Children from about eight years old want a small indoor drone that is a light show as well as something to steer. We are a consumer toy brand and need a palm-sized quadcopter with a ring of coloured lights that spins round it in flight, so that it looks like a glowing ball. It must take off from and land on an ordinary table or floor, with the lights striking nothing. The child changes the battery without tools, but must never be able to reach the cell itself.

The handset (2.4 GHz) and the USB charging lead already exist. The lead ends in a polarised two-pole socket with 1 mm round pins at 2.0 mm pitch, and the battery must plug into it.

A contract moulder and assembler of small toys will build it. Their moulds may have one side slide at most, and there is no soldering on the final assembly line.

| Need | Target or limit |
|---|---|
| Yearly volume | 200,000 |
| Size, ready to land | within 125 x 125 mm, 50 mm high |
| Flying mass | 50 g at most |
| Supply and power in hover | 3.7 V, 10 W |
| Hover on one charge | 8 minutes |
| Glowing ball | lights pass any spot at least 25 times a second |
| Radio reach | 30 m indoors |
| Ring pushed by hand when parked | 2 N at its rim, no damage |
| Fall onto a hard floor | 1 m, still flies |
| Life | 100 full flights |
| Cell | out of a child's reach without breaking the case |
| Cost, ex works | 9 US dollars |

## Design

**A ring that has to get out of the way**

The glowing ball and the landing pull against each other. A ring standing on edge and turning about a vertical axis would sweep a ball, but it always hangs below the craft. At 55 mm radius round a centre 24.5 mm above the feet, it reaches 30.5 mm too low. Legs that much longer break the 50 mm height limit. So I turn the ring about a horizontal shaft through the body. Spinning, it still sweeps some 32 mm below the feet, which is harmless in the air. For landing it is parked level, with its lowest hub face 19.5 mm above the floor.

The ring is 110 mm outside and 104 mm inside, and everything else must fit within it. The rotors stand on a 43 mm square, each axis 30.4 mm from the centre, with 35 mm propellers. The blade tips pass the ring with about 1.5 mm to spare. With this ring, 40 mm propellers would hit it: their tips lie 50.4 mm out and nearly 16 mm above the shaft, which is 52.8 mm from the centre against the ring's 52. The 125 mm limit would allow a larger ring, but its inertia grows with the cube of the radius, about 40 % more at the limit. I drew 110, too small for guarded propellers.

The body follows from the shaft. It is an octagon 38 mm across flats, split at shaft height. The battery lies underneath, the ring's drive sits round the shaft, and the circuit board is above it at 31.4 mm.

**Lift for nine dollars**

Brushless motors would last longer, but each needs a three-phase controller. The cost aim decides for brushed coreless motors, 7 x 16 mm, with one transistor each and the propeller pressed straight on the 1 mm shaft. At 1.3 A each, with 0.1 ohm in cell and plug, speed is (3.7 - 0.1 x 5.2 - 0.65 x 1.3)/3.7 x 63,000, or between 39,000 and 40,000 rpm. I estimate 69 g of thrust in all.

I budgeted 39 g of mass. With walls thick enough to fill in the mould, the pieces add up to nearly 45 g. That leaves a thrust ratio of 1.5 at 3.7 V; whether it is enough to steer with on a low cell must be flown.

The cell is a 350 mAh lithium-polymer pouch of 16 x 30 x 8 mm. The battery plug is rated at 9 A, against an estimated 6.5 A at full throttle on a fresh cell.

**Spinning the ring, and stopping it**

The ring crosses any spot twice a turn, so 900 rpm gives 30 passes a second. About 4.5 g sits at the rim, so the inertia is ½ x 0.0045 x 0.0535², or 6.4 x 10⁻⁶ kg m². Reaching 94 rad/s in one second takes 0.6 mN m.

A 6 x 12 mm coreless motor gives 0.2 mN m. Three gear stages of 30/12, 30/12 and 42/12 make 21.9 to 1. At 70 % efficiency that is 3 mN m at the ring, and 9 at stall. The motor then turns at 19,700 rpm, well under its free 48,000. A single stage would need a wheel of some 260 teeth, 79 mm across at module 0.3. With three stages, the two middle gears are one moulding used twice.

Parking by the angle sensor alone would need the motor to hunt for level through the gear backlash. Instead the last gear carries two pins, 90 degrees apart, beside a sprung pawl. Forwards the pins push the pawl aside. In reverse a pin runs square onto its nose, and the ring stops level or upright. The motor backs the ring lightly onto the stop during landing. A hollow potentiometer on the shaft tells the processor where the pins are. It floats 0.25 mm on its pegs, so it carries no shaft load.

The lights need about 0.15 A on a part that turns without end. Cells inside the ring would have to be balanced and charged separately. I put two stainless sleeves, 4 x 0.2 mm, on an insulating shaft core of glass-filled nylon. A phosphor-bronze brush under the board presses on each sleeve, and a clip in each hub picks the current up again.

**Shapes for simple moulds**

At 200,000 a year every plastic piece is injection moulded. Frame, canopy and ring are polypropylene, which bends before it cracks; the ring's is left natural so that light comes through. Hoop, propellers, gear plates, pawl and battery case are nylon, and the gears acetal.

Only the frame needs a slide, which draws the battery tunnel out to the rear. The slots of bay and pods run round the lower edge, so blades in the main cavity form them. The latch loops are open toward their roots for the same reason. These latches hold canopy, hoop and ring halves, leaving ten small screws: four in the ring, two in the gear cover, two in the gear carrier and two in the board.

Two buttresses in the frame stand behind the gear cover, and walled nests hold the carrier's ears. A knock along the shaft goes into these and not into the screws.

**Wires, assembly and service**

Each rotor's leads run through its hollow arm, up through a notch in the board's edge, and into a keyed plug pressed in from above. The ring motor and sensor plug in likewise. Brushes, lamp, antenna and battery socket are soldered to the board beforehand, and the strip's leads to their clips on the bench.

The drive is built as a unit and lowered into the frame. Rotor motors, board, plugs, canopy and hoop follow from above, then the battery from the rear. The ring closes round the shaft ends, and the propellers go on last.

In use the battery slides out under the level ring, with 2.3 mm between its plug tower and the ring. The angle sensor is shut in by a bonded sleeve, so a worn one means a new drive unit, fitted after ring, propellers, hoop, canopy and board come off.

**Against the brief**

- Volume: not shown yet. Moulds have one slide at most and the final line no soldering, but cavities, cycles and assembly time must be worked out for 200,000 a year.
- Size: to be checked again. As drawn it is 112.2 mm over the ring's latches and 42.7 mm high, but ring, propellers and battery bay must all grow.
- Mass: not settled. As drawn it is just under 45 g, over my own 39 g budget. The larger cell alone brings it to about 48 g, so with the larger tray and bay, the guards, propellers and ring it must be added up again.
- Power: missed, an estimated 11 W, and about 12 W with the weight of a 500 mAh cell. Hover power falls as propellers widen, so they must grow to at least 35 x 12/10, or 42 mm, and the rotors must move apart. Whether their guards then fit within 125 mm, and 10 W is reached, must still be checked with the motors.
- Hover: missed. 3.7 V x 0.35 Ah is 1.3 Wh, or 7 minutes to empty at 11 W and about six in use. A 500 mAh cell would come close, but adds over 3 g and takes the thrust ratio to about 1.4. Even at 10 W, 8 minutes take 1.33 Wh, so that cell must go in, and tray and bay must grow to hold it; past 50 g, the buyer must choose between minutes and mass.
- Glowing ball: met, 30 passes a second against 25.
- Take-off and landing: the level ring clears the floor by 19.5 mm. The height at which the processor parks it, well above the 32 mm that it sweeps, must still be set and flown.
- Battery change: needs no tool, but the pull on catch and plug must be tried with children.
- Radio reach: to be tested.
- Hand push: to be tested. 2 N at 55 mm is 0.11 N m, which puts 24 N on a stop pin 4.6 mm from the axis, or 27 N with a ring at the 125 mm limit. There is no slip clutch, so a harder push goes straight into pawl, gear and shaft flat. Their stresses must be worked out, and a clutch added if they are too high.
- Fall: to be tested.
- Life: to be tested. A sensor track good for a million turns lasts about 139 flights of 8 minutes, at 7,200 turns each, but only about 100 if a 500 mAh cell is flown empty at 10 W, in 11 minutes; the motors' brushes are the open question, and their maker must confirm the 13.3 hours that 100 flights of 8 minutes take, or 18.5 hours if each empties the 500 mAh cell.
- Cell: closed in as drawn, but the weld on its 0.6 mm rim must be proved by prying and dropping. The lid is welded on, and a tongue on it closes the way of the leads under the plug. Without it, a slot of about 4.6 x 2 mm would stay open there with the battery out, too small for a finger but not for a hairpin. The tongue is 4.3 mm wide, which leaves 0.10 to 0.13 mm at each side in the drafted shaft, and 0.1 mm under the plug.
- Charging lead: met, the battery carries the matching plug.
- Cost: not costed, and to be priced against 9 dollars before release. Brushed motors, latches, the repeated gear and nearly slide-free moulds serve it.

Two weak spots remain. The propellers reach beyond the hoop, so nothing guards their tips. The hoop must guard each propeller all round, and the lit ring must grow toward the 125 mm limit to clear the guards. And if power fails while the ring spins, it may meet the floor before the feet do. So the processor must park the ring and land when the cell is down to 3.3 V in the hover, before it runs flat; this rule isn't in the model yet. A sudden failure remains possible, and the fall test therefore includes a spinning ring.

The model that follows doesn't yet have the larger cell with its tray and bay, the larger propellers set further apart, their guards or the larger ring, and all of them must be made before release.

design.py (build123d, millimetres) builds the pieces and their assembly, and ends with product, the parts list, where each made piece names the folder of its shop programs. Its other words: bodies: what moves as one, the first standing still; joins: how the copies of a body hold; joints: a tree, each at 0 in the pose drawn; holds_by: the pair that keeps a setting, or hand, or load; stops: copies that meet at the end of a range; couples: gears, screws, belts and cables; followers: pushed along until they touch; springs: their two ends; cables: drawn only; order: each copy with the way it comes from, and how far; show: about six seconds of the product at work; bends: pressed aside as the other moves; yearly: how many are made in a year; spec: the ratings, loads, sizes and flows of such a product; drives: what moves each axis; balances: it walks, flies, swims or balances; tolerances: datums, sizes and fits that matter, by piece. Part 1 of 2:

FILE: design.py
"""Toy quadcopter with a spinning LED ring. x runs along the ring's shaft, and the front light faces -y."""

from functools import cache
from math import acos, cos, degrees, radians, sin, tan

from build123d import *


DRAFT = 0.5
LEAN = tan(radians(DRAFT))
BASE = (Align.CENTER, Align.CENTER, Align.MIN)
TOP = (Align.CENTER, Align.CENTER, Align.MAX)

# Body: a regular octagon, parted at the height of the shaft
SEAM_Z = 24.5
APOTHEM = 19
SIDE_H = 7.8  # upright part of tub and canopy
FACET = 4.4
WALL, TUB_WALL, CANOPY_WALL = 0.9, 0.8, 0.85
CREASE_R = 0.4
FLOOR_Z, TROUGH_Z = 14.4, 13.1  # the tub's floor, over the bay and beside it
GEAR_WELLS = (((-6.6, -3.4), (7.8, 5.8)), ((-0.4, -10.2), (3, 8.6)))  # corner and size of its openings under motor and gears
RIB_T, THRUST_RIB_Y, FENCE_X, FENCE_Y, NEST_H, NEST_PLAY = 0.75, 6.8, 15.8, -2.9, 1.8, 0.08
ROOF_Z = SEAM_Z + SIDE_H + FACET
SHAFT_BOSS_D, SHAFT_BOSS_X = 6.4, 21
LAMP_BOSS_D, LAMP_BOSS_Y, LAMP_DISH_D = 6.2, 19.8, 4.2
LAMP_D, LAMP_TIP_Y, LAMP_LEG_Y, LAMP_PITCH = 3, -20, -13.3, 2.54  # 3 mm LED
BUTTON_D, BUTTON_FLANGE_D, BUTTON_TRAVEL = 5.4, 7.2, 0.25
BUTTON_LIFT = 0.35  # free over the switch, so that no stack of tolerances holds it down
BUTTON_Z = ROOF_Z - CANOPY_WALL - BUTTON_LIFT

# Loop latches
LOOP_T, LOOP_GAP, BARB = 1, 0.1, 0.35  # thick enough to fill
LOOP_W, LOOP_WINDOW, LUG_W, LATCH_PLAY = 4.4, 2.4, 2, 0.15
LATCH_X, LUG_H, LOOP_DROP, LOOP_RISE = -5.6, 1, 2.3, 2.4

# Battery bay
BAY_W, BAY_FRONT, BAY_REAR, BAY_Z, BAY_TOP, BAY_R = 20.6, -17.5, 16.4, 2, 17, 2
TUNNEL_W, TUNNEL_FLOOR, TUNNEL_ROOF, BAY_WALL = 18.8, 2.75, 13.6, 0.9  # at its mouth
SLOT_W = 2.4
FRONT_SLOT_PITCH, FRONT_SLOT_TOP, FRONT_SLOT_END = 5.4, 10.3, -12.5
SIDE_SLOT_PITCH, SIDE_SLOT_FIRST, SIDE_SLOT_TOP = 5.6, -7.4, 10.8
SIDE_SLOT_ENDS = (2.9, 2.9, 2.9, 5.1)
CATCH_Y, CATCH_W, CATCH_L, CATCH_H, CATCH_ANGLES = 9.4, 6.4, 1.4, 0.65, (45, 55)  # ramps in and out
NOTCH_W, NOTCH_DEPTH = 13, 3.4

# Arms, pods and legs
ROTOR_PITCH = 43
POD_R = ROTOR_PITCH / 2 / cos(radians(45))
DIAGONALS = (-45, 45, 135, 225)
POD_D, POD_Z, POD_TOP, POD_FLOOR = 8.8, 19.4, 32.4, 0.75
POD_LUG_Z, POD_LUG_ARC = 31.2, 26
POD_SLOT_W, POD_SLOT_TOP, VENT_STEP = 1.2, 28.7, 42
LEG_TOP_D, LEG_FOOT_D, LEG_TOE_R, LEG_HOLE_D, LEG_WALL = 5, 4.3, 1.2, 1.2, 0.8
ARM_W, ARM_WALL, ARM_ROOT_Z, ARM_KNEE, ARM_SADDLE = 4, 0.75, 17.4, 24, 21.5
DUCT_R, DUCT_Z = 25.8, 27.1
GUSSET_T, GUSSET_Z = 1, 8.6

# Hoop and caps
HOOP_D, HOOP_T, HOOP_H = 70, 1.2, 2.6
CAP_TOP, CAP_ROOF, CAP_HOLE_D, CAP_HEADROOM = 37.9, 0.7, 3.2, 0.2
CAP_NOTCH_W, CAP_NOTCH_Z, CAP_NOTCH_R = 1.3, 35.9, 3
CAP_LOOP_DROP, CAP_LOOP_RISE, CAP_LOOP_T = 2.8, 1.6, 0.75

# Motors: can diameter, can length, shaft, shaft length, nose
ROTOR_MOTOR = (7, 16, 1, 5, 2.5)
RING_MOTOR = (6, 12, 0.8, 4, 2.2)
MOTOR_FACE_Z = CAP_TOP - CAP_ROOF - CAP_HEADROOM
MOTOR_SEAT_Z = MOTOR_FACE_Z - ROTOR_MOTOR[1]
PRESS, PROP_PRESS, PIN_PRESS, SLIP = 0.04, 0.05, 0.01, 0.06  # fits, on the diameter, but in the pods PRESS is on the radius
BORE_BAND = 0.03  # either way, on the bores that grip a motor's shaft

# Propellers
PROP_D, PROP_Z, PROP_HUB_D, PROP_HUB_H, BLADE_Z = 35, 38.4, 3.6, 4.3, 1.5
BLADE_TWIST = ((0, 35), (6, 28), (12, 19), (18, 12))  # radius, pitch angle
BLADE_PLAN = ((1, 1.1), (4, 2), (8, 3.2), (12, 3.6), (15.5, 2.7))  # radius, half chord
BLADE_STATIONS = ((0, 1.5, 0.95), (3, 1.8, 0.9), (6, 2.75, 0.8), (9, 3.5, 0.75), (12, 3.7, 0.72), (15, 3.1, 0.72), (18, 1.5, 0.7))  # radius, half chord, the least thickness that fills
AEROFOIL = ((0, 0.3), (0.06, 0.8), (0.16, 0.98), (0.35, 1), (0.6, 0.96), (0.8, 0.86), (1, 0.3))  # share of the chord from the nose, share of the thickness
BLADE_SPAN, BLADE_CAMBER = 4.5, 0.45

# Ring
RING_D, RING_T, RING_H, RING_WALL, RING_ROOF, RING_EDGE_R = 110, 3, 6.4, 0.75, 0.8, 0.8
RING_OUT, RING_IN = RING_D / 2, RING_D / 2 - RING_T
RING_TILT = 15
HUB_D, HUB_FLAT, HUB_IN, HUB_OUT, HUB_WALL, HUB_END_T, HUB_EDGE_R = 10.6, 5, 40, 53.7, 0.8, 1, 0.9
HUB_VENTS, LOWER_VENTS, HUB_EYE_AT = ((46.2, 3.5), (48.5, 3.5), (50.8, 3.5)), ((42.2, 2.7), (44, 2.7)), (42.8, 3)
HUB_VENT_L, HUB_VENT_W, HUB_EYE_D = 1.6, 1.1, 2
CELL_SIDE, WEB_T, WEB_H, WEB_FIRST, WEB_SKEW = 3.7, 0.7, 3, (43.7, 5.6), -9
RING_SCREW_R, RING_SCREW_ANGLE, RING_BOSS_D, RING_PEG_D, RING_PEG_H, RING_SCREW_Z = 50.7, 32.5, 3.9, 3, 4.4, 0.8
DOWEL_R, DOWEL_ANGLE, DOWEL_BOSS_D, DOWEL_D, DOWEL_H = 51.7, 63, 2.6, 1, 1.2
RING_LUG_H, RING_LOOP_TOP, RING_LOOP_ROOT = 1.2, 2.5, 2.2
STRIP_W, STRIP_T, STRIP_GAP, LAMP_COUNT = 4.5, 0.2, 2, 12
STRIP_R = RING_IN + RING_WALL + 0.05
HUB_FLOOR = HUB_FLAT - HUB_END_T

# Shaft: 4 across with a flat at 3.5, the potentiometer's standard bore
SHAFT_D, SHAFT_FLAT, SEAT_PLAY, SHELL_PLAY = 4, 1.5, 0.2, 0.3
SLEEVE_WALL, SLEEVE_IN, SLEEVE_OUT = 0.2, 11.4, 45  # hard-drawn tube: it springs back from 60 N on a hub
CORE_D, CORE_END, COLLAR_END, CROSS_PIN_X = 3.55, 49, 1.1, 47
COLLAR_NOTCH_W = 2.2  # room for the vestige of the stop gear's gate

# Ring drive, whose X, Y and Z are the craft's y, z and x from the ring's centre
MODULE, PRESSURE_ANGLE, SHIFT, BACKLASH, DEDENDUM = 0.3, 20, 0.2, 0.11, 1.45
MESH_SET = 0.07  # the centres stand closer by half of the play in the bearings
PINION_TEETH, WHEEL_TEETH, STOP_TEETH = 12, 30, 42
MESH_ANGLES = (180, -78, -6)  # shaft to second cluster, second to first, first to motor
WHEEL_W, CLUSTER_W, PINION_W = 1.3, 3.2, 1.8
PINION_X, FIRST_X, SECOND_X, STOP_X = 0.3, 0.5, 2.2, 4
PLATE_T, GEARBOX_W, END_PLAY = 1, 8, 0.15
PIN_D, PIN_L, PIN_PLAY, PIN_BOSS_D = 1, 8, 0.12, 2.7
PAWL_PIN_D, PAWL_BOSS_D = 1.5, 3.3
PIN_SEATS = (-1.2, -0.1, 0.95)  # floors of the blind holes for first cluster, second cluster and pawl
STOP_HUB_D, STOP_SHOULDER_D, STOP_PIN_R, STOP_PIN_D, STOP_BUTTRESS, STOP_PIN_END = 5.6, 6.6, 4.6, 1.8, 2.3, 7.5
PAWL_AT, PAWL_X, PAWL_W, PAWL_SWING, PAWL_TOP, PAWL_BOTTOM, PAWL_TAIL = (6.4, -5.3), 5.6, 1.8, 20, -3.8, -5.7, 9.6
PAWL_PEG_D = 2
PAWL_PEG_AT = (9, PAWL_BOTTOM - PAWL_PEG_D / 2)
SPRING_Y, SPRING_SEAT, SPRING_D, SPRING_WIRE, SPRING_COILS, SPRING_FREE = 3.2, FLOOR_Z - SEAM_Z, 2, 0.15, 7, 5.5
PILLARS, PILLAR_D, SPIGOT = ((-13.4, -4.6), (7.3, 4.4)), 3, 0.3
CRADLE_L = 5
EAR_X, EAR_YS, EAR_Z, EAR_W, EAR_L = -2.6, (-9.9, 6.3), 17.6, 3.4, 3
POT_W, POT_L, POT_T, POT_PITCH, POT_PEGS = 11, 12, 2.1, 2.5, ((-3.6, 3.6), (3.6, 3.6))
POT_PEG_D, POT_FLOAT = 1, 0.25  # its case floats further than the shaft can move in any seat

# Contacts on the sleeves: a brush under the board and a clip in each hub
LEAF_T, LEAF_BEND_R, LEAF_CORNER_R = 0.15, 0.45, 0.2
BRUSH_X, BRUSH_Y, BRUSH_W, BRUSH_L, BRUSH_SET = 13.6, 7, 2, 8.4, 0.6
BRUSH_SHOULDER, BRUSH_TAB_W, BRUSH_TAB_L, BRUSH_PITCH, BRUSH_HOLE_D = 3.6, 0.65, 1.5, 2, 0.8
CLIP_X, CLIP_W, CLIP_GAP, CLIP_H, CLIP_LIP, CLIP_FLARE, CLIP_PEG_D = 42.9, 2.6, 3.5, 4.5, 1.1, 35, 1.2
CLIP_TAG_L, CLIP_TAG_W, CLIP_TAG_Z = 1.6, 1.4, 1.5

# Thread-forming screws, 1.2 x 4
SCREW_D, SCREW_L, SCREW_HEAD_D, SCREW_HEAD_H, PILOT_D, CLEAR_D, POST_D = 1.2, 4, 2.3, 1, 0.95, 1.4, 2.8

# Control board
BOARD_Z, BOARD_T, BOARD_APOTHEM = 31.4, 0.8, 17.4
BOARD_SCREWS, BOARD_PEGS, BOARD_PEG_D, PEG_POST_D = ((6.8, 14.2), (-6.8, -14.2)), ((14.2, -6.8), (-14.2, 6.8)), 1.2, 2
ROTOR_WAYS, MOTOR_WAYS, SENSOR_WAYS = (2, 1.8, 5, 2), (2, 1.2, 4.5, 1.5), (3, 1.2, 4.5, 1.5)  # top-entry sockets: ways, pitch, length, height
SOCKET_MOUTH, SIDE_SOCKET_Y, SOCKET_RIM, NOTCH_FLOOR, RISER = 14.8, -1.5, 1.5, 16, 17.3  # leads leave at the mouth, and come up through a notch in the board's edge
SUPPLY_Y, SUPPLY_LEG_D, SUPPLY_HOLE_D = 11, 0.9, 1.15
ANTENNA_AT, ANTENNA_D, ANTENNA_R, ANTENNA_RUNS, LEAD_HOLE_D, LAMP_HOLE_D = (-10.6, -3.6), 0.5, 1.5, (7, 4.4, 4.9, 5.2), 0.6, 0.9
SWITCH_SIZE, SWITCH_H = (4.2, 2.8, 1.4), 1.9
BARO_AT, FOAM_SIZE, FOAM_R, FOAM_T = (0, -9.6), 5, 0.8, 3.5
FOAM_BARE = 3  # the pad's middle lane carries no adhesive, so that the barometer's port breathes through the foam

# Battery: an 801630 cell in a closed case, with a polarised 2.0 mm plug
CELL_W, CELL_L, CELL_T, CELL_FRONT, CELL_BOARD_L, CELL_SWELL = 16, 30, 8, -15.5, 1.5, 0.8
TRAY_W, TRAY_Z, TRAY_WALL, TRAY_FRONT, TRAY_END, TRAY_END_T, TRAY_R = 17.9, 3.15, 0.6, -16.3, 16.5, 1.1, 1.3
TRAY_TOP = TRAY_Z + TRAY_WALL + CELL_T + CELL_SWELL
LID_LIP, TONGUE_W, TONGUE_T = 0.5, 4.3, 0.55
TOWER_W, TOWER_FRONT, TOWER_REAR, TOWER_PLAY, TOWER_CHAMFER = 7.9, TRAY_END, APOTHEM, 0.6, 0.5
INLET_W, INLET_H, INLET_FRONT, INLET_REAR, INLET_PITCH = 6, 4.6, 9.6, 15.4, 2
NOSE_W, NOSE_H, NOSE_FRONT = 4.4, 3, 12
INLET_Z, TOWER_FOOT, TOWER_TOP = FLOOR_Z + INLET_H / 2, 5, FLOOR_Z + INLET_H
LEAD_D, ROTOR_LEAD_D, SUPPLY_LEAD_D = 0.6, 0.7, 1.2  # 30, 28 and 22 AWG, thin wall


def polar(r, angle, centre=(0, 0)):
    return centre[0] + r * cos(radians(angle)), centre[1] + r * sin(radians(angle))


SECOND_AT = polar(MODULE * (PINION_TEETH + STOP_TEETH) / 2 - MESH_SET, MESH_ANGLES[0])
FIRST_AT = polar(MODULE * (PINION_TEETH + WHEEL_TEETH) / 2 - MESH_SET, MESH_ANGLES[1], SECOND_AT)
MOTOR_AT = polar(MODULE * (PINION_TEETH + WHEEL_TEETH) / 2 - MESH_SET, MESH_ANGLES[2], FIRST_AT)
PINS = (FIRST_AT, SECOND_AT)
VENT_ANGLES = [VENT_STEP * (k + 0.5) for k in range(-4, 4)]
RING_SCREWS = [polar(RING_SCREW_R, a + side * RING_SCREW_ANGLE) for a in (0, 180) for side in (1, -1)]
RING_DOWELS = [polar(DOWEL_R, a + side * DOWEL_ANGLE) for a in (0, 180) for side in (1, -1)]
RING_LATCHES = [(RING_OUT, 1, a) for a in (0, 90, 180, 270)] + [(RING_IN, -1, a) for a in (90, 270)]  # face, outward or inward, angle
BRUSH_SEATS = [Rot(Z=a) * Pos(BRUSH_X, BRUSH_Y) for a in (0, 180)]
BRUSH_DROP = BOARD_Z - SEAM_Z - SHAFT_D / 2 + BRUSH_SET
SUPPLY_PADS = [(side * INLET_PITCH / 2, SUPPLY_Y) for side in (1, -1)]


# Features that several pieces use

def turned(profile, arc=360):
    """A profile of (radius, height) revolved about Z; a part of a turn lies evenly about +X."""
    with BuildPart() as body:
        with BuildSketch(Plane.XZ.rotated((0, 0, -arc / 2 if arc < 360 else 0))):
            Polygon(*profile, align=None)
        revolve(axis=Axis.Z, revolution_arc=arc)
    return body.part


def prism(profile, width):
    """A profile of (x, z), extruded evenly to both sides along Y."""
    with BuildPart() as body:
        with BuildSketch(Plane.XZ):
            Polygon(*profile, align=None)
        extrude(amount=width / 2, both=True)
    return body.part


def block(xs, ys, zs):
    return Solid.make_box(abs(xs[1] - xs[0]), abs(ys[1] - ys[0]), abs(zs[1] - zs[0]), Plane((min(xs), min(ys), min(zs))))


def downward(z):
    """A sketch plane at that height, to extrude down from; its y is the piece's -y."""
    return Plane((0, 0, z), x_dir=(1, 0, 0), z_dir=(0, 0, -1))


def post(d, z0, z1):
    """A drafted post that stands on z0 and is d across at z1."""
    root = d / 2 + abs(z1 - z0) * LEAN
    return turned([(0, z0), (root, z0), (d / 2, z1), (0, z1)])


def pilot(z, depth):
    """A screw's pilot hole with its lead-in, down from z."""
    return turned([(0, z), (SCREW_D / 2, z), (PILOT_D / 2, z - 0.2), (PILOT_D / 2 - depth * LEAN, z - depth), (0, z - depth)])


def pin_hole(d, mouth, floor):
    """A blind hole with its lead-in."""
    lead = 0.15 if floor > mouth else -0.15
    return turned([(0, mouth), (d / 2 + 0.15, mouth), (d / 2, mouth + lead), (d / 2, floor), (0, floor)])


def d_section(d, flat):
    with BuildSketch() as section:
        Circle(d / 2)
        with Locations((0, flat)):
            Rectangle(d, d, align=(Align.CENTER, Align.MIN), mode=Mode.SUBTRACT)
    return section.sketch


def faceted(apothem, side_h, facet, way):
    """Half of the eight-sided body, from the seam up (1) or down (-1)."""
    with BuildPart() as body:
        with BuildSketch(Plane((0, 0, SEAM_Z), x_dir=(1, 0, 0), z_dir=(0, 0, way))):
            RegularPolygon(apothem, 8, major_radius=False, rotation=22.5)
        extrude(amount=side_h, taper=DRAFT)
        extrude(body.faces().sort_by(Axis.Z)[-1 if way > 0 else 0], amount=facet, taper=45)
    return body.part


def shell_skin(way):
    """The outside of the canopy (1) or the tub (-1), with its halves of the shaft's bosses."""
    with BuildPart() as skin:
        add(faceted(APOTHEM, SIDE_H, FACET, way))
        fillet([e for e in skin.edges() if abs(e.center().Z - SEAM_Z) > 1], CREASE_R)
        with BuildPart() as bosses:
            with Locations((0, 0, SEAM_Z)):
                Cylinder(SHAFT_BOSS_D / 2, 2 * SHAFT_BOSS_X, rotation=(0, 90, 0))
                Cylinder(LAMP_BOSS_D / 2, LAMP_BOSS_Y, rotation=(90, 0, 0), align=BASE)
            fillet([e for e in bosses.edges().filter_by(GeomType.CIRCLE) if (e.arc_center - Vector(0, 0, SEAM_Z)).length > APOTHEM], CREASE_R)
            split(bisect_by=Plane.XY.offset(SEAM_Z), keep=Keep.TOP if way > 0 else Keep.BOTTOM)
    return skin.part


def seam_bores():
    with BuildPart() as bores:
        with Locations((0, 0, SEAM_Z)):
            Cylinder((SHAFT_D + SHELL_PLAY) / 2, 2 * SHAFT_BOSS_X + 2, rotation=(0, 90, 0))
        with Locations((0, -APOTHEM, SEAM_Z)):
            Cylinder(LAMP_D / 2 + 0.05, 3, rotation=(90, 0, 0))
        with Locations(Location((0, -LAMP_BOSS_Y, SEAM_Z), (-90, 0, 0))):  # the dish round the lamp
            Cone(LAMP_DISH_D / 2, LAMP_D / 2, (LAMP_DISH_D - LAMP_D) / 2, align=BASE)
    return bores.part


def loop_window(catch, root):
    """The opening of a loop, as seen from outside, with the seam at y = 0."""
    half = LOOP_WINDOW / 2
    with BuildSketch() as window:
        Polygon((-half, catch), (half, catch), (half + 0.06, root), (-half - 0.06, root), align=None)
    return window.sketch


def loop_front(root, catch, end):
    """The U of a loop, drafted both ways from the seam."""
    half = LOOP_W / 2
    with BuildSketch() as front:
        Polygon((-half + 0.04, end), (half - 0.04, end), (half, 0), (half - 0.04, root), (-half + 0.04, root), (-half, 0), align=None)
        fillet(front.vertices().group_by(Axis.Y)[-1 if end > 0 else 0], 0.9)
        add(loop_window(catch, root), mode=Mode.SUBTRACT)
    return front.sketch


def loop_side(face, way, root, end, thick=LOOP_T):
    """The section of a loop outside the face x = face, which looks along way."""
    inner, outer, up = LOOP_GAP, LOOP_GAP + thick, 1 if end > 0 else -1
    corners = [(-0.3, root), (0.2, root), (outer - 0.02, root / 2), (outer, 0), (outer - 0.03, end), (inner + 0.25, end), (inner + 0.03, end - up * 0.3), (inner, 0), (-0.3, 0)]
    return [(face + way * x, z) for x, z in corners]


def loop(face, way, root, catch, end):
    """A U-shaped latch. It grows from z = root, crosses the seam at z = 0 and catches with its bar between catch and end."""
    with BuildPart() as latch:
        add(prism(loop_side(face, way, root, end), 2 * LOOP_W))
        with BuildSketch(Plane.YZ.offset(face)):
            add(loop_front(root, catch, end))
        extrude(amount=2, both=True, mode=Mode.INTERSECT)
    return latch.part


def lug(face, way, catch):
    """The barb that such a loop rides over: its ramp starts at the seam, z = 0."""
    tip = face + way * (LOOP_GAP + BARB)
    return prism([(face - way * 0.3, 0), (face + way * 0.05, 0), (tip, 0.75 * catch), (tip, catch), (face - way * 0.3, catch)], LUG_W)


CANOPY_LATCHES = [Rot(Z=a) * Pos(0, LATCH_X, SEAM_Z) for a in (0, 90, 180, 270)]


# Frame

def arm_side():
    """Side view of an arm that runs along +X."""
    with BuildSketch(Plane.XZ) as side:
        with BuildLine():
            root, pod = APOTHEM - 0.6, POD_R - 2
            ThreePointArc((root, ARM_ROOT_Z), (ARM_SADDLE, POD_Z - 0.6), (ARM_KNEE, POD_Z))
            Polyline((ARM_KNEE, POD_Z), (pod, POD_Z), (pod, POD_TOP), (DUCT_R + 0.1, POD_TOP), (DUCT_R, DUCT_Z))
            TangentArc((ARM_SADDLE, SEAM_Z), (DUCT_R, DUCT_Z), tangent=(1, 0))
            Polyline((ARM_SADDLE, SEAM_Z), (root, SEAM_Z), (root, ARM_ROOT_Z))
        make_face()
    return side.sketch


def arm_taper(width):
    """A slab along an arm, as wide as given at the pod's top, that narrows downward."""
    half, drop = width / 2, POD_TOP + 1
    with BuildPart() as slab:
        with BuildSketch(Plane.YZ):
            Polygon((-half - LEAN, drop), (-half + POD_TOP * LEAN, 0), (half - POD_TOP * LEAN, 0), (half + LEAN, drop), align=None)
        extrude(amount=POD_R)
    return slab.part


@cache
def arm_room():
    """The motor's seat, the hollow of the leg, and the channel for the leads"""
    r, floor = ROTOR_MOTOR[0] / 2, POD_Z + POD_FLOOR
    with BuildPart() as room:
        with BuildSketch(Plane.XZ):
            with BuildLine():
                root = APOTHEM - 2
                ThreePointArc((root, ARM_ROOT_Z + 0.1), (ARM_SADDLE, floor - 0.5), (ARM_KNEE, floor))
                Polyline((ARM_KNEE, floor), (POD_R, floor), (POD_R, POD_TOP), (root, POD_TOP), (root, ARM_ROOT_Z + 0.1))
            make_face()
        extrude(amount=ARM_W, both=True)
        add(arm_taper(ARM_W - 2 * ARM_WALL), mode=Mode.INTERSECT)
        with Locations((POD_R, 0)):
            add(turned([(0, 0), (LEG_HOLE_D / 2, 0), (LEG_HOLE_D / 2, 1), (LEG_FOOT_D / 2 - LEG_WALL, 1.4), (LEG_TOP_D / 2 - LEG_WALL, floor), (r - 1.2, floor), (r - 1.1, MOTOR_SEAT_Z),
                        (r - PRESS, MOTOR_SEAT_Z), (r - PRESS / 4, MOTOR_SEAT_Z + 2.8), (r + 0.1, MOTOR_SEAT_Z + 3), (r + 0.18, POD_TOP - 0.3), (r + 0.3, POD_TOP), (0, POD_TOP)]))
    return room.part


def vent_cutter(width, top, depth, start=0.0):
    """A round-topped slot that is open below, cut along +X from start; it widens downward by the draft."""
    straight = top - width / 2
    with BuildPart() as cutter:
        with BuildSketch(Plane.YZ.offset(start)):
            with BuildLine():
                foot = width / 2 + straight * LEAN
                Polyline((-width / 2, straight), (-foot, 0), (foot, 0), (width / 2, straight))
                ThreePointArc((width / 2, straight), (0, top), (-width / 2, straight))
            make_face()
        extrude(amount=depth)
    return cutter.part


def pod():
    """Pod and leg, about their own axis."""
    r = POD_D / 2
    with BuildPart() as body:
        with BuildSketch(Plane.XZ) as profile:
            Polygon((0, 0), (LEG_FOOT_D / 2, 0), (LEG_TOP_D / 2, POD_Z), (r - (POD_LUG_Z - POD_Z) * LEAN, POD_Z), (r, POD_LUG_Z), (r, POD_TOP), (0, POD_TOP), align=None)
            fillet(profile.vertices().group_by(Axis.Y)[0].sort_by(Axis.X)[-1], LEG_TOE_R)
            fillet(profile.vertices().group_by(Axis.Y)[2].sort_by(Axis.X)[-1], 0.6)
        revolve(axis=Axis.Z)
        tip = r + LOOP_GAP + BARB
        with PolarLocations(0, 2, 90):
            add(turned([(r - 0.3, POD_LUG_Z), (tip, POD_LUG_Z), (tip, POD_LUG_Z + 0.3), (r + 0.05, POD_TOP), (r - 0.3, POD_TOP)], POD_LUG_ARC))
        with Locations(*[Rot(Z=a) * Pos(Z=POD_Z - 0.5) for a in VENT_ANGLES[1:-1]]):
            add(vent_cutter(POD_SLOT_W, POD_SLOT_TOP - POD_Z + 0.5, 2, r - 1.2), mode=Mode.SUBTRACT)
    return body.part


def arm():
    with BuildPart() as body:
        extrude(arm_side(), amount=ARM_W, both=True)
        add(arm_taper(ARM_W), mode=Mode.INTERSECT)
        with BuildPart() as gusset:
            add(prism([(ARM_KNEE, POD_Z + 0.3), (POD_R - LEG_FOOT_D / 2, GUSSET_Z), (POD_R - 1, GUSSET_Z), (POD_R - 1, POD_Z + 0.3)], 2 * GUSSET_T))
            add(arm_taper(GUSSET_T + 0.2), mode=Mode.INTERSECT)
        with Locations((POD_R, 0)):
            add(pod())
    return body.part


def tub_room():
    """The inside of the tub, cored out beside the bay and over its corners"""
    side, hump = SIDE_H - TUB_WALL * tan(radians(22.5)), TUNNEL_W / 2 + TUB_WALL
    with BuildPart() as room:
        add(faceted(APOTHEM - TUB_WALL, side, SEAM_Z - side - TROUGH_Z, -1))
        add(prism([(-hump - 0.1, TROUGH_Z - 1), (hump + 0.1, TROUGH_Z - 1), (hump, FLOOR_Z), (-hump, FLOOR_Z)], 2 * APOTHEM), mode=Mode.SUBTRACT)
        with BuildSketch(Plane.XY.offset(FLOOR_Z)):
            with Locations((0, (BAY_FRONT + BAY_REAR) / 2)):
                RectangleRounded(BAY_W - 2 * WALL - 0.2, BAY_REAR - BAY_FRONT - 2 * WALL - 0.2, BAY_R - WALL + 0.3)
        extrude(amount=BAY_TOP + 1 - FLOOR_Z, taper=-DRAFT)
        with BuildSketch(Plane.XY.offset(FLOOR_Z)):
            for corner, size in GEAR_WELLS:
                with Locations(corner):
                    RectangleRounded(*size, 0.8, align=Align.MIN)
        extrude(amount=-1.5)
    return room.part


def tunnel():
    """The battery's room and the way of its plug, drafted toward the rear"""
    length = BAY_REAR - BAY_FRONT - BAY_WALL
    with BuildPart() as room:
        with BuildSketch(Plane.XZ.offset(-BAY_REAR)):
            with Locations((0, (TUNNEL_FLOOR + TUNNEL_ROOF) / 2)):
                Rectangle(TUNNEL_W, TUNNEL_ROOF - TUNNEL_FLOOR)
        extrude(amount=length, taper=DRAFT)
        fillet([e for e in room.edges() if e.center().Y < BAY_REAR - 1 and e.center().Z < TUNNEL_ROOF - 1], BAY_R - BAY_WALL + 0.2)
        with BuildSketch(Plane.XZ.offset(-APOTHEM - 1)):
            with Locations((0, TUNNEL_ROOF - 1)):
                Rectangle(TOWER_W + 2 * TOWER_PLAY, TOWER_TOP + TOWER_PLAY + 1 - TUNNEL_ROOF, align=(Align.CENTER, Align.MIN))
        extrude(amount=APOTHEM + 1.2 - TOWER_FRONT, taper=DRAFT)
    return room.part


def finger_notch(play=0.0):
    """The round cut-out in the bay's floor, or with play, the tray's grip that fills it."""
    radius = (NOTCH_W ** 2 / 4 + NOTCH_DEPTH ** 2) / (2 * NOTCH_DEPTH)
    with BuildSketch() as notch:
        with Locations((0, BAY_REAR - NOTCH_DEPTH + radius)):
            Circle(radius - play)
        with Locations((0, TRAY_END + 0.5)):
            Rectangle(4 * radius, 4 * radius, align=(Align.CENTER, Align.MIN), mode=Mode.SUBTRACT)
    return notch.sketch


def bay_slot(top, reach):
    """A slot up a wall at x = 0 and round its lower edge into the floor, which runs toward -X."""
    width = SLOT_W + 2 * (top - BAY_Z - SLOT_W / 2) * LEAN
    with BuildPart() as cutter:
        with Locations((0, 0, BAY_Z)):
            add(vent_cutter(SLOT_W, top - BAY_Z, 3, -2.5))
        with BuildSketch(Plane.XY.offset(BAY_Z - 0.5)):
            with Locations((-reach / 2 + 0.5, 0)):
                SlotOverall(reach + 1, width + 0.04)
        extrude(amount=2)
    return cutter.part


def bay():
    with BuildPart() as body:
        with BuildSketch(downward(BAY_TOP)):
            with Locations((0, -(BAY_FRONT + BAY_REAR + 1) / 2)):
                Rectangle(BAY_W, BAY_REAR + 1 - BAY_FRONT)
        extrude(amount=BAY_TOP - BAY_Z, taper=DRAFT)
        fillet([e for e in body.edges() if e.center().Y < BAY_REAR and e.center().Z < BAY_TOP - 1], BAY_R)
        split(bisect_by=Plane.XZ.offset(-BAY_REAR))
        with Locations(*[Location((k * FRONT_SLOT_PITCH, BAY_FRONT, 0), -90) for k in (-1, 0, 1)]):
            add(bay_slot(FRONT_SLOT_TOP, FRONT_SLOT_END - BAY_FRONT), mode=Mode.SUBTRACT)
        for k, end in enumerate(SIDE_SLOT_ENDS):
            with Locations((0, SIDE_SLOT_FIRST + k * SIDE_SLOT_PITCH)), PolarLocations(BAY_W / 2, 2):
                add(bay_slot(SIDE_SLOT_TOP, BAY_W / 2 - end), mode=Mode.SUBTRACT)
        with BuildSketch(Plane.XY.offset(BAY_Z)):
            add(finger_notch())
            with Locations((0, CATCH_Y)):
                RectangleRounded(CATCH_W, CATCH_L, 0.3)
        extrude(amount=1.5, mode=Mode.SUBTRACT)
    return body.part


def rib(profile):
    """A drafted rib along X, with this profile of (x, z)."""
    top, half = max(z for _, z in profile), RIB_T / 2
    with BuildPart() as body:
        add(prism(profile, 3 * RIB_T))
        add(prism([(-half - top * LEAN, 0), (half + top * LEAN, 0), (half - LEAN, top + 1), (LEAN - half, top + 1)], 4 * APOTHEM), rotation=(0, 0, 90), mode=Mode.INTERSECT)
    return body.part


def socket_room(x, y, z, play, top):
    """The drafted room of a block of x by y that stands on z, with a lead-in at the top."""
    with BuildPart() as room:
        with BuildSketch(Plane.XY.offset(z)):
            Rectangle(x + 2 * play, y + 2 * play)
        extrude(amount=top - z - 0.5, taper=-DRAFT)
        extrude(room.faces().sort_by(Axis.Z)[-1], amount=0.6, taper=-30)
    return room.part


def ear_nest(root):
    """A post for one of the carrier's ears, whose walls hold the ear at its end and at both sides."""
    end, top = -PLATE_T - EAR_L, EAR_Z + NEST_H
    with BuildPart() as nest:
        with BuildSketch(Plane.XY.offset(root)):
            with Locations((EAR_X, 0)):
                Rectangle(EAR_X - end + WALL + 0.1, EAR_W + 2 * WALL + 0.1, align=(Align.MAX, Align.CENTER))
        extrude(amount=top - root, taper=DRAFT)
        with Locations((end + EAR_L / 2, 0)):
            add(socket_room(EAR_L, EAR_W - 0.05, EAR_Z, NEST_PLAY, top), mode=Mode.SUBTRACT)
        with Locations((EAR_X, 0)):
            add(post(POST_D + 0.2, root, EAR_Z))
            add(pilot(EAR_Z, EAR_Z - FLOOR_Z), mode=Mode.SUBTRACT)
    return nest.part


def frame_fittings():
    """Posts for the board, the gearbox's seat, the pawl spring's peg, fences for the leads and the walls round the battery's socket"""
    root, cover = TROUGH_Z - 0.3, GEARBOX_W + PLATE_T
    lip, lip_end = cover + POT_T + POT_FLOAT + RIB_T / 2, POT_W / 2 - 1.2
    with BuildPart() as fittings:
        with Locations(*BOARD_SCREWS):
            add(post(POST_D, root, BOARD_Z))
            add(pilot(BOARD_Z, SCREW_L), mode=Mode.SUBTRACT)
        with Locations(*BOARD_PEGS):
            add(post(PEG_POST_D, root, BOARD_Z))
            add(post(BOARD_PEG_D, BOARD_Z, BOARD_Z + BOARD_T + 0.3))
        with Locations(*[(0, y) for y in EAR_YS]):
            add(ear_nest(root))
        for side in (1, -1):  # two buttresses behind the cover take a knock along the shaft; their lips keep the potentiometer on its pegs
            with Locations((0, side * THRUST_RIB_Y)):
                add(rib([(cover + 0.03, root), (cover + 0.13, SEAM_Z - 1), (cover + 0.7, SEAM_Z), (lip + 1, SEAM_Z), (APOTHEM - 1.5, BAY_TOP - 1.5), (APOTHEM - 1.5, root)]))
            with Locations(Location((lip, 0), side * 90)):
                add(rib([(lip_end - 0.1, root), (lip_end, SEAM_Z - 1.5), (lip_end + 0.6, SEAM_Z - 0.5), (THRUST_RIB_Y, SEAM_Z - 0.5), (THRUST_RIB_Y, root)]))
        with Locations(*[Rot(Z=a) * Pos(0, FENCE_Y) for a in (0, 180)]):  # they keep the drive's leads off the shaft
            add(rib([(FENCE_X - 0.1, root), (FENCE_X, SEAM_Z), (APOTHEM, SEAM_Z), (APOTHEM, root)]))
        with Locations((PAWL_X + PAWL_W / 2, SPRING_Y)):
            add(turned([(0, root), (SPRING_D / 2 - 0.25, root), (SPRING_D / 2 - 0.25, FLOOR_Z), (SPRING_D / 2 - 0.6, FLOOR_Z + 1.2), (0, FLOOR_Z + 1.2)]))
        with BuildSketch(Plane.XY.offset(root)):
            with Locations((0, (INLET_FRONT + INLET_REAR) / 2)):
                Rectangle(INLET_W + 2.2, INLET_REAR - INLET_FRONT + 2.2)
        extrude(amount=BAY_TOP + 0.5 - root, taper=DRAFT)
        with BuildPart(mode=Mode.INTERSECT):
            add(faceted(APOTHEM - WALL / 2, SIDE_H - 0.2, FACET, -1))
            add(block((-APOTHEM, APOTHEM), (-APOTHEM, APOTHEM), (SEAM_Z, ROOF_Z)))
            add(block((0.5 - BAY_W / 2, BAY_W / 2 - 0.5), (BAY_FRONT + 0.5, BAY_REAR - 0.5), (root, BAY_TOP)))
    return fittings.part


def inlet_room():
    """The pocket that the battery's socket drops into with the board, and the way of the plug's nose"""
    with BuildPart() as room:
        with Locations((0, (INLET_FRONT + INLET_REAR) / 2)):
            add(socket_room(INLET_W, INLET_REAR - INLET_FRONT, FLOOR_Z, NEST_PLAY, BAY_TOP + 0.5))
        with BuildSketch(Plane.XY.offset(FLOOR_Z)):
            with Locations((0, INLET_REAR)):
                Rectangle(NOSE_W + 0.6, 2.6)
        extrude(amount=INLET_H, taper=-DRAFT)
    return room.part


@cache
def make_frame():
    with BuildPart() as frame:
        add(bay())
        add(shell_skin(-1))
        with Locations(*CANOPY_LATCHES):
            add(lug(APOTHEM, 1, -LUG_H))
        with PolarLocations(0, 4, DIAGONALS[0]):
            add(arm())
            add(arm_room(), mode=Mode.SUBTRACT)
        add(tub_room(), mode=Mode.SUBTRACT)
        add(seam_bores(), mode=Mode.SUBTRACT)
        add(frame_fittings())
        add(inlet_room(), mode=Mode.SUBTRACT)
        add(tunnel(), mode=Mode.SUBTRACT)
    return frame.part


# Canopy, button, hoop and propellers

def canopy_room():
    side = SIDE_H - CANOPY_WALL * tan(radians(22.5))
    return faceted(APOTHEM - CANOPY_WALL, side, SIDE_H + FACET - CANOPY_WALL - side, 1)


def make_canopy():
    with BuildPart() as canopy:
        add(shell_skin(1))
        with Locations(*CANOPY_LATCHES):
            add(loop(APOTHEM, 1, LOOP_RISE, -LUG_H - LATCH_PLAY, -LOOP_DROP))
        add(canopy_room(), mode=Mode.SUBTRACT)
        add(seam_bores(), mode=Mode.SUBTRACT)
        with Locations((0, 0, ROOF_Z)):
            CounterSinkHole(BUTTON_D / 2 + 0.12, BUTTON_D / 2 + 0.32, 2, 90)
    return canopy.part


def make_button():
    """z = 0 is the face of its flange that the roof keeps in."""
    r, top, stem = BUTTON_D / 2, CANOPY_WALL + BUTTON_LIFT + 0.2, BOARD_Z + BOARD_T + SWITCH_H - BUTTON_Z
    with BuildPart() as button:
        with BuildSketch(Plane.XZ) as profile:
            Polygon((0, stem), (0.8, stem), (0.8, top - WALL), (r - WALL, top - WALL), (r - WALL, -WALL),
                    (BUTTON_FLANGE_D / 2, -WALL), (BUTTON_FLANGE_D / 2, 0), (r, 0), (r, top), (0, top), align=None)
            fillet(profile.vertices().group_by(Axis.Y)[-1].sort_by(Axis.X)[-1], 0.3)
        revolve(axis=Axis.Z)
    return button.part


def cap_room():
    r = ROTOR_MOTOR[0] / 2
    return turned([(0, POD_TOP), (r + 0.2, POD_TOP), (r + 0.06, POD_TOP + 0.3), (r + 0.02, CAP_TOP - CAP_ROOF), (0, CAP_TOP - CAP_ROOF)])


def cap():
    r = POD_D / 2
    with BuildPart() as body:
        with BuildSketch(Plane.XZ) as profile:
            Polygon((CAP_HOLE_D / 2, POD_TOP), (r, POD_TOP), (r - (CAP_TOP - POD_TOP) * LEAN, CAP_TOP), (CAP_HOLE_D / 2, CAP_TOP), align=None)
            fillet(profile.vertices().group_by(Axis.Y)[-1].sort_by(Axis.X)[-1], 0.6)
        revolve(axis=Axis.Z)
        with Locations(*[Rot(Z=a) * Pos(CAP_NOTCH_R + 1.5, 0, CAP_TOP + 0.5) * Rot(X=180) for a in VENT_ANGLES]):
            add(vent_cutter(CAP_NOTCH_W, CAP_TOP + 0.5 - CAP_NOTCH_Z, 2, -1.5), mode=Mode.SUBTRACT)
        with BuildPart(mode=Mode.PRIVATE) as latch:
            add(turned(loop_side(r, 1, CAP_LOOP_RISE, -CAP_LOOP_DROP, CAP_LOOP_T), 90))
            with BuildSketch(Plane.YZ):
                add(loop_front(CAP_LOOP_RISE, POD_LUG_Z - POD_TOP - LATCH_PLAY, -CAP_LOOP_DROP))
            extrude(amount=POD_D, mode=Mode.INTERSECT)
        with Locations((0, 0, POD_TOP)), PolarLocations(0, 2, 90):
            add(latch.part)
    return body.part


def make_hoop():
    r = HOOP_D / 2
    with BuildPart() as hoop:
        with BuildSketch(Plane.XZ) as profile:
            with Locations((r - HOOP_T / 2, POD_TOP + HOOP_H / 2)):
                Trapezoid(HOOP_T + 0.03, HOOP_H, 90 - 1.2 * DRAFT)
            fillet(profile.vertices().group_by(Axis.Y)[-1], 0.25)
        revolve(axis=Axis.Z)
        with PolarLocations(POD_R, 4, DIAGONALS[0]):
            add(cap())
            add(cap_room(), mode=Mode.SUBTRACT)
    return hoop.part


def blade_middle(hand, radius, y):
    """The height of a blade's twisted, cambered middle surface."""
    (r0, a0), (r1, a1) = next(pair for pair in zip(BLADE_TWIST, BLADE_TWIST[1:]) if radius <= pair[1][0])
    return BLADE_Z + hand * y * tan(radians(a0 + (a1 - a0) * (radius - r0) / (r1 - r0))) - BLADE_CAMBER * (y / BLADE_SPAN) ** 2


def blade_body(hand):
    """The aerofoil that a blade is trimmed from: a round nose, its thickest at a third of the chord, and a thin tail."""
    with BuildPart() as body:
        for radius, half, thick in BLADE_STATIONS:
            spots = [(hand * half * (1 - 2 * along), share * thick / 2) for along, share in AEROFOIL]
            back, face = [[(y, blade_middle(hand, radius, y) + way * rise) for y, rise in spots] for way in (1, -1)]
            with BuildSketch(Plane.YZ.offset(radius)):
                with BuildLine():
                    Spline(*back)
                    Line(back[-1], face[-1])
                    Spline(*face[::-1])
                    Line(face[0], back[0])
                make_face()
        loft()
    return body.part


def propeller(hand):
    """hand 1 lifts when it turns anticlockwise, seen from above."""
    bore, depth = (ROTOR_MOTOR[2] - PROP_PRESS) / 2, MOTOR_FACE_Z + ROTOR_MOTOR[3] - PROP_Z
    with BuildPart() as blade:
        add(blade_body(hand))
        with BuildSketch():
            with BuildLine():
                outline = [*BLADE_PLAN, (PROP_D / 2, 0), *[(x, -y) for x, y in BLADE_PLAN[::-1]]]
                Spline(*outline)
                Line(outline[0], outline[-1])
            make_face()
        extrude(amount=2 * PROP_HUB_H, both=True, mode=Mode.INTERSECT)
    with BuildPart() as prop:
        with BuildSketch(Plane.XZ) as profile:
            Polygon((0, 0), (PROP_HUB_D / 2, 0), (PROP_HUB_D / 2, BLADE_Z), (PROP_HUB_D / 2 - 0.05, PROP_HUB_H), (0, PROP_HUB_H), align=None)
            fillet(profile.vertices().group_by(Axis.Y)[-1].sort_by(Axis.X)[-1], 0.9)
        revolve(axis=Axis.Z)
        with PolarLocations(0, 2):
            add(blade.part)
        add(turned([(0, 0), (bore + 0.25, 0), (bore, 0.3), (bore, depth), (0, depth)]), mode=Mode.SUBTRACT)
    return prop.part


def make_propeller_a():
    return propeller(1)


def make_propeller_b():
    return propeller(-1)


# Ring: both halves are built from the seam, z = 0, upward; the lower one is turned over in the assembly

def honeycomb():
    """The web on one side of one hub."""
    pitch = 2 * CELL_SIDE * cos(radians(30))
    inner_row = [polar(k * pitch, 90 + WEB_SKEW, WEB_FIRST) for k in range(4)]
    outer_row = [polar(pitch, 30 + WEB_SKEW, at) for at in inner_row[:3]]
    first_gap = [polar(pitch, WEB_SKEW - 30, WEB_FIRST)]
    with BuildSketch() as web:
        with Locations(*inner_row, *outer_row[:2], *first_gap):
            RegularPolygon((pitch + WEB_T) / 2, 6, major_radius=False, rotation=WEB_SKEW)
        with Locations(*inner_row, *outer_row):
            RegularPolygon((pitch - WEB_T) / 2, 6, major_radius=False, rotation=WEB_SKEW, mode=Mode.SUBTRACT)
        Circle(RING_IN + RING_WALL / 2, mode=Mode.INTERSECT)
        with Locations((0, HUB_D / 2 - HUB_WALL + 0.1)):
            Rectangle(RING_D, RING_D, align=(Align.MIN, Align.MIN), mode=Mode.INTERSECT)
    return web.sketch


def half_round(radius, x0, x1, flat=HUB_D, edge=0.0):
    """The upper half of a barrel along X, with drafted and rounded ends, cut flat at that height."""
    lean = 1.2 * HUB_D * LEAN
    with BuildPart() as body:
        with Locations(((x0 + x1) / 2, 0, 0)):
            Cylinder(radius, x1 - x0 + 2, rotation=(0, 90, 0))
        add(prism([(x0 - lean, -HUB_D), (x1 + lean, -HUB_D), (x1 - lean, HUB_D), (x0 + lean, HUB_D)], 2 * HUB_D), mode=Mode.INTERSECT)
        if edge:
            fillet(body.edges().filter_by(GeomType.LINE, reverse=True), edge)
        add(block((x0 - 1, x1 + 1), (-HUB_D, HUB_D), (0, flat)), mode=Mode.INTERSECT)
    return body.part


def hub_room():
    return half_round(HUB_D / 2 - HUB_WALL, HUB_IN + HUB_END_T, RING_IN + RING_WALL + 0.2, HUB_FLOOR)


def ring_channel():
    """The room of the LED strip"""
    high = RING_H / 2 - RING_ROOF
    inner, outer = RING_IN + RING_WALL, RING_OUT - RING_WALL
    with BuildPart() as channel:
        with BuildSketch(Plane.XZ) as profile:
            Polygon((inner, -0.5), (outer, -0.5), (outer, 0), (outer - high * LEAN, high), (inner + high * LEAN, high), (inner, 0), align=None)
            fillet(profile.vertices().group_by(Axis.Y)[-1], 0.1)
        revolve(axis=Axis.Z)
    return channel.part


def ring_half(core_face, vents, eyes=False):
    """Channel, webs and hubs. core_face is the height of the core's side that this half rests on; eyes are the round holes of the upper hubs."""
    high, lean = RING_H / 2, RING_H / 2 * LEAN
    with BuildPart() as half:
        with BuildSketch(Plane.XZ) as profile:
            Polygon((RING_IN, 0), (RING_OUT, 0), (RING_OUT - lean, high), (RING_IN + lean, high), align=None)
            fillet(profile.vertices().group_by(Axis.Y)[-1], RING_EDGE_R)
        revolve(axis=Axis.Z)
        with BuildSketch():
            add(honeycomb())
            mirror(about=Plane.XZ)
            mirror(about=Plane.YZ)
        extrude(amount=WEB_H / 2)
        with Locations(*RING_DOWELS):
            add(post(DOWEL_BOSS_D, 0, high - 0.2))
        with BuildPart(mode=Mode.PRIVATE) as hub:
            add(half_round(HUB_D / 2, HUB_IN, HUB_OUT, HUB_FLAT, HUB_EDGE_R))
            add(half_round(SHAFT_D / 2 + 0.05, HUB_IN - 1, HUB_IN + 2), mode=Mode.SUBTRACT)
            with BuildSketch():
                with Locations(*vents):
                    SlotOverall(HUB_VENT_L, HUB_VENT_W, rotation=90)
                if eyes:
                    with Locations(HUB_EYE_AT):
                        Circle(HUB_EYE_D / 2)
                mirror(about=Plane.XZ)
            extrude(amount=HUB_D, mode=Mode.SUBTRACT)
        with BuildPart(mode=Mode.PRIVATE) as boss:  # takes the end of the cross pin
            add(post(POST_D, HUB_FLAT - HUB_END_T / 2, core_face + 0.05))
        with PolarLocations(0, 2):
            add(hub.part)
            add(hub_room(), mode=Mode.SUBTRACT)
        with PolarLocations(CROSS_PIN_X, 2):
            add(boss.part)
            add(pin_hole(PIN_D + SLIP, core_face + 0.05, PIN_L / 2 + 0.1), mode=Mode.SUBTRACT)
        add(ring_channel(), mode=Mode.SUBTRACT)
    return half.part


def make_ring_top():
    with BuildPart() as half:
        add(ring_half(SHAFT_FLAT, HUB_VENTS, eyes=True))
        add([Rot(Z=angle) * lug(face, way, RING_LUG_H) for face, way, angle in RING_LATCHES])
        with Locations(*RING_DOWELS):
            add(turned([(0, 0), (DOWEL_D / 2, 0), (DOWEL_D / 2, 0.3 - DOWEL_H), (DOWEL_D / 2 - 0.2, -DOWEL_H), (0, -DOWEL_H)]))
        with Locations(*RING_SCREWS):
            add(post(RING_BOSS_D, 0, RING_H / 2 - 0.1))
            add(turned([(0, 0), (CLEAR_D / 2, 0), (CLEAR_D / 2, RING_SCREW_Z),
                        (SCREW_HEAD_D / 2 + 0.05, RING_SCREW_Z), (SCREW_HEAD_D / 2 + 0.1, RING_H), (0, RING_H)]), mode=Mode.SUBTRACT)
    return half.part


def make_ring_bottom():
    with BuildPart() as half:
        add(ring_half(CORE_D / 2, HUB_VENTS + LOWER_VENTS))
        add([Rot(Z=angle) * loop(face - (way < 0) * 0.05, way, RING_LOOP_ROOT, -RING_LUG_H - LATCH_PLAY, -RING_LOOP_TOP) for face, way, angle in RING_LATCHES])
        with Locations(*RING_DOWELS):
            Cylinder(DOWEL_D / 2 + 0.05, DOWEL_H + 0.6, align=BASE, mode=Mode.SUBTRACT)
        with Locations(*RING_SCREWS):
            add(post(RING_BOSS_D, 0, WEB_H / 2 + 0.3))
            add(post(RING_PEG_D, 0, RING_PEG_H))
            add(pilot(0, SCREW_L - RING_SCREW_Z + 0.5), rotation=(180, 0, 0), mode=Mode.SUBTRACT)
        with PolarLocations(CLIP_X, 2):  # a peg for each clip, which the sleeve keeps on it
            add(post(CLIP_PEG_D, HUB_FLOOR + 0.2, SHAFT_D / 2 + 0.3))
    return half.part


def make_led_strip():
    with BuildPart() as strip:
        add(turned([(STRIP_R, -STRIP_W / 2), (STRIP_R + STRIP_T, -STRIP_W / 2), (STRIP_R + STRIP_T, STRIP_W / 2), (STRIP_R, STRIP_W / 2)], 360 - STRIP_GAP), rotation=(0, 0, 180 + 180 / LAMP_COUNT))
    return strip.part

def make_strip_lamp():
    """An 0805 LED; its back lies on x = 0."""
    with BuildPart() as lamp:
        Box(0.8, 1.25, 2, align=(Align.MIN, Align.CENTER, Align.CENTER))
        chamfer(lamp.faces().sort_by(Axis.X)[-1].edges(), 0.2)
    return lamp.part


# Shaft and ring drive, with Z as their axis

def make_core():
    """Its collar runs against the carrier and backs the stop gear; a cross pin at each end drives a hub."""
    with BuildPart() as core:
        with BuildSketch():
            add(d_section(CORE_D, SHAFT_FLAT))
        extrude(amount=CORE_END, both=True)
        tip, run = CORE_D / 2 - 0.35, CORE_D / 2 + 0.35  # a lead-in of 45 degrees at both ends
        add(turned([(0, -CORE_END), (tip, -CORE_END), (CORE_D, run - CORE_END), (CORE_D, CORE_END - run), (tip, CORE_END), (0, CORE_END)]), mode=Mode.INTERSECT)
        with BuildSketch():
            add(d_section(SHAFT_D, SHAFT_FLAT))
        extrude(amount=SLEEVE_IN)
        add(turned([(0, -SLEEVE_IN), (SHAFT_D / 2, -SLEEVE_IN), (SHAFT_D / 2, END_PLAY), (STOP_HUB_D / 2, END_PLAY), (STOP_HUB_D / 2, COLLAR_END), (0, COLLAR_END)]))
        add(block((-COLLAR_NOTCH_W / 2, COLLAR_NOTCH_W / 2), (SHAFT_FLAT, STOP_HUB_D), (END_PLAY, COLLAR_END)), mode=Mode.SUBTRACT)
        with Locations(*[Location((0, 0, side * CROSS_PIN_X), (-90, 0, 0)) for side in (1, -1)]):
            add(pin_hole(PIN_D + SLIP, SHAFT_FLAT, -CORE_D), mode=Mode.SUBTRACT)
    return core.part


def make_sleeve():
    with BuildPart() as sleeve:
        with BuildSketch():
            Circle(SHAFT_D / 2)
            Circle(SHAFT_D / 2 - SLEEVE_WALL, mode=Mode.SUBTRACT)
        extrude(amount=SLEEVE_OUT - SLEEVE_IN)
    return sleeve.part


def toothed(teeth, shift):
    """A spur gear's outline, with a tooth on +X."""
    pitch, angle = MODULE * teeth / 2, radians(PRESSURE_ANGLE)
    base, root, tip = pitch * cos(angle), pitch - MODULE * (DEDENDUM - shift), pitch + MODULE * (1 + shift)
    thick = MODULE * (radians(90) + 2 * shift * tan(angle)) - BACKLASH / 2

    def half(r):
        roll = acos(min(base / r, 1))
        return degrees(thick / (2 * pitch) + tan(angle) - angle - tan(roll) + roll)

    radii = (root, pitch + MODULE * shift, tip)
    with BuildSketch() as outline:
        with BuildLine():
            for k in range(teeth):
                at, step = 360 * k / teeth, 360 / teeth
                ThreePointArc(*[polar(r, at - half(r)) for r in radii])
                Line(polar(tip, at - half(tip)), polar(tip, at + half(tip)))
                ThreePointArc(*[polar(r, at + half(r)) for r in radii[::-1]])
                Line(polar(root, at + half(root)), polar(root, at + step - half(root)))
        make_face()
    return outline.sketch


def bore(d, z0, z1, lead=0.15):
    """A hole with a lead-in at both ends."""
    return turned([(0, z0), (d / 2 + lead, z0), (d / 2, z0 + lead), (d / 2, z1 - lead), (d / 2 + lead, z1), (0, z1)])


def make_pinion():
    with BuildPart() as pinion:
        extrude(toothed(PINION_TEETH, SHIFT), amount=PINION_W)
        add(bore(RING_MOTOR[2] - PRESS, 0, PINION_W), mode=Mode.SUBTRACT)
    return pinion.part


def make_cluster_gear():
    with BuildPart() as gear:
        extrude(toothed(WHEEL_TEETH, -SHIFT), amount=WHEEL_W)
        extrude(toothed(PINION_TEETH, SHIFT), amount=CLUSTER_W)
        add(bore(PIN_D + PIN_PLAY, 0, CLUSTER_W), mode=Mode.SUBTRACT)
    return gear.part


def make_stop_gear():
    """Its two pins park the ring: the one on -Y level, the one on -X upright."""
    with BuildPart() as gear:
        with BuildSketch(Plane.XY.offset(STOP_X)):
            add(toothed(STOP_TEETH, -SHIFT))
        extrude(amount=WHEEL_W)
        add(post(STOP_HUB_D, STOP_X, COLLAR_END))
        add(post(STOP_SHOULDER_D, STOP_X, GEARBOX_W - END_PLAY))
        with BuildSketch(Plane.XY.offset(GEARBOX_W - END_PLAY)):  # the journal, which runs in the cover
            Circle(STOP_HUB_D / 2)
        extrude(amount=PLATE_T)
        chamfer(gear.edges().group_by(Axis.Z)[-1], 0.15)
        r = STOP_PIN_D / 2
        with BuildSketch(Plane.XY.offset(STOP_X)):  # each pin has a flat for the pawl's nose, and behind it a buttress to the hub
            with PolarLocations(STOP_PIN_R, 2, 180, 180):
                Circle(r)
                Polygon((STOP_HUB_D / 2 - STOP_PIN_R, r), (STOP_HUB_D / 2 - STOP_PIN_R - 0.6, -STOP_BUTTRESS), polar(r, -60), (0, 0), (r - 0.1, 0), (r - 0.1, r), align=None)
        extrude(amount=STOP_PIN_END - STOP_X)
        with BuildSketch(Plane.XY.offset(STOP_X)):  # the seat that grips the core
            add(d_section(SHAFT_D - 2 * PRESS, SHAFT_FLAT - PRESS))
        extrude(amount=1.5, both=True, mode=Mode.SUBTRACT)
        for z, way in ((STOP_X + 1.5, 1), (STOP_X - 1.5, -1)):
            with BuildSketch(Plane.XY.offset(z)):
                add(d_section(SHAFT_D + 0.04, SHAFT_FLAT + 0.02))
            extrude(amount=way * GEARBOX_W, mode=Mode.SUBTRACT)
    return gear.part


def make_pawl():
    """About its pivot. Reversed, a stop pin meets the nose and presses the tail on the cover's peg."""
    y, z = PAWL_AT
    with BuildPart() as pawl:
        with BuildSketch() as side:
            nose = STOP_PIN_D / 2
            Polygon((nose - y, PAWL_BOTTOM - z), (PAWL_TAIL - y, PAWL_BOTTOM - z), (PAWL_TAIL - y, PAWL_BOTTOM + 1 - z), (0, PAWL_TOP - z), (nose - y, PAWL_TOP - z), align=None)
            fillet(side.vertices().group_by(Axis.X)[0] + side.vertices().group_by(Axis.X)[-1], 0.2)
            Circle(PAWL_BOSS_D / 2)
        extrude(amount=PAWL_W)
        with Locations(Location((SPRING_Y - y, PAWL_BOTTOM - z, PAWL_W / 2), (90, 0, 0))):  # its root grips the spring's end coil
            grip = SPRING_D / 2 - SPRING_WIRE + PIN_PRESS
            add(turned([(0, 0), (grip, 0), (grip, 0.4), (grip - 0.3, 1), (0, 1)]))
        add(bore(PAWL_PIN_D + PIN_PLAY, 0, PAWL_W), mode=Mode.SUBTRACT)
    return pawl.part


def make_pawl_spring():
    with BuildPart() as spring:
        with BuildSketch():
            Circle(SPRING_D / 2)
            Circle(SPRING_D / 2 - SPRING_WIRE, mode=Mode.SUBTRACT)
        extrude(amount=PAWL_BOTTOM - SPRING_SEAT)
    return spring.part


def gearbox_plate(*corners):
    """The outline of carrier or cover, round the given corners."""
    with BuildSketch() as plate:
        Polygon(*corners, align=None)
        offset(amount=PILLAR_D / 2 + 0.1)
    return plate.sketch


def make_gear_carrier():
    can = RING_MOTOR[0] / 2
    with BuildPart() as carrier:
        with BuildSketch(Plane.XY.offset(-PLATE_T)):
            add(gearbox_plate(PILLARS[0], (FIRST_AT[0], FIRST_AT[1] - 1), (PAWL_AT[0] + 0.1, PAWL_AT[1] - 1), PILLARS[1], POT_PEGS[0], SECOND_AT))
        extrude(amount=PLATE_T)
        with Locations(FIRST_AT):
            add(post(PIN_BOSS_D - 0.3, 0, PIN_SEATS[0] - WALL))
        with Locations(MOTOR_AT):
            add(post(2 * (can + WALL), 0, -PLATE_T - CRADLE_L))
        with BuildSketch(downward(-PLATE_T)):  # slotted ears for the screws
            with Locations(*[(y, SEAM_Z - EAR_Z - PLATE_T / 2) for y in EAR_YS]):
                Rectangle(EAR_W, PLATE_T + 0.03)
        extrude(amount=EAR_L, taper=DRAFT)
        with BuildSketch(Plane.XZ.offset(SEAM_Z - EAR_Z - PLATE_T / 2)):
            with Locations(*[(y, EAR_X - 1) for y in EAR_YS]):
                SlotCenterToCenter(2, CLEAR_D, rotation=90)
        extrude(amount=PLATE_T / 2 + 0.1, both=True, mode=Mode.SUBTRACT)
        for at, seat, start, d in zip((*PINS, PAWL_AT), PIN_SEATS, (FIRST_X, SECOND_X, PAWL_X), (PIN_D, PIN_D, PAWL_PIN_D)):
            end = start - END_PLAY
            with Locations(at):
                add(post(d + 1.5, 0, end))
                add(pin_hole(d - PIN_PRESS, end, seat), mode=Mode.SUBTRACT)
        with Locations(*PILLARS):
            add(post(PILLAR_D - 0.2, 0, GEARBOX_W + SPIGOT))
            add(pilot(GEARBOX_W + SPIGOT, SCREW_L), mode=Mode.SUBTRACT)
        with Locations(MOTOR_AT):
            grip, mouth = can + SLIP / 2, -PLATE_T - CRADLE_L
            add(turned([(0, 0), (RING_MOTOR[4] / 2 + 0.1, 0), (RING_MOTOR[4] / 2 + 0.1, -PLATE_T), (grip, -PLATE_T),
                        (grip, -PLATE_T - 2.6), (can + 0.15, -PLATE_T - 3), (can + 0.18, mouth + 0.2), (can + 0.3, mouth), (0, mouth)]), mode=Mode.SUBTRACT)
        add(bore(SHAFT_D + SEAT_PLAY, -PLATE_T, 0), mode=Mode.SUBTRACT)
    return carrier.part
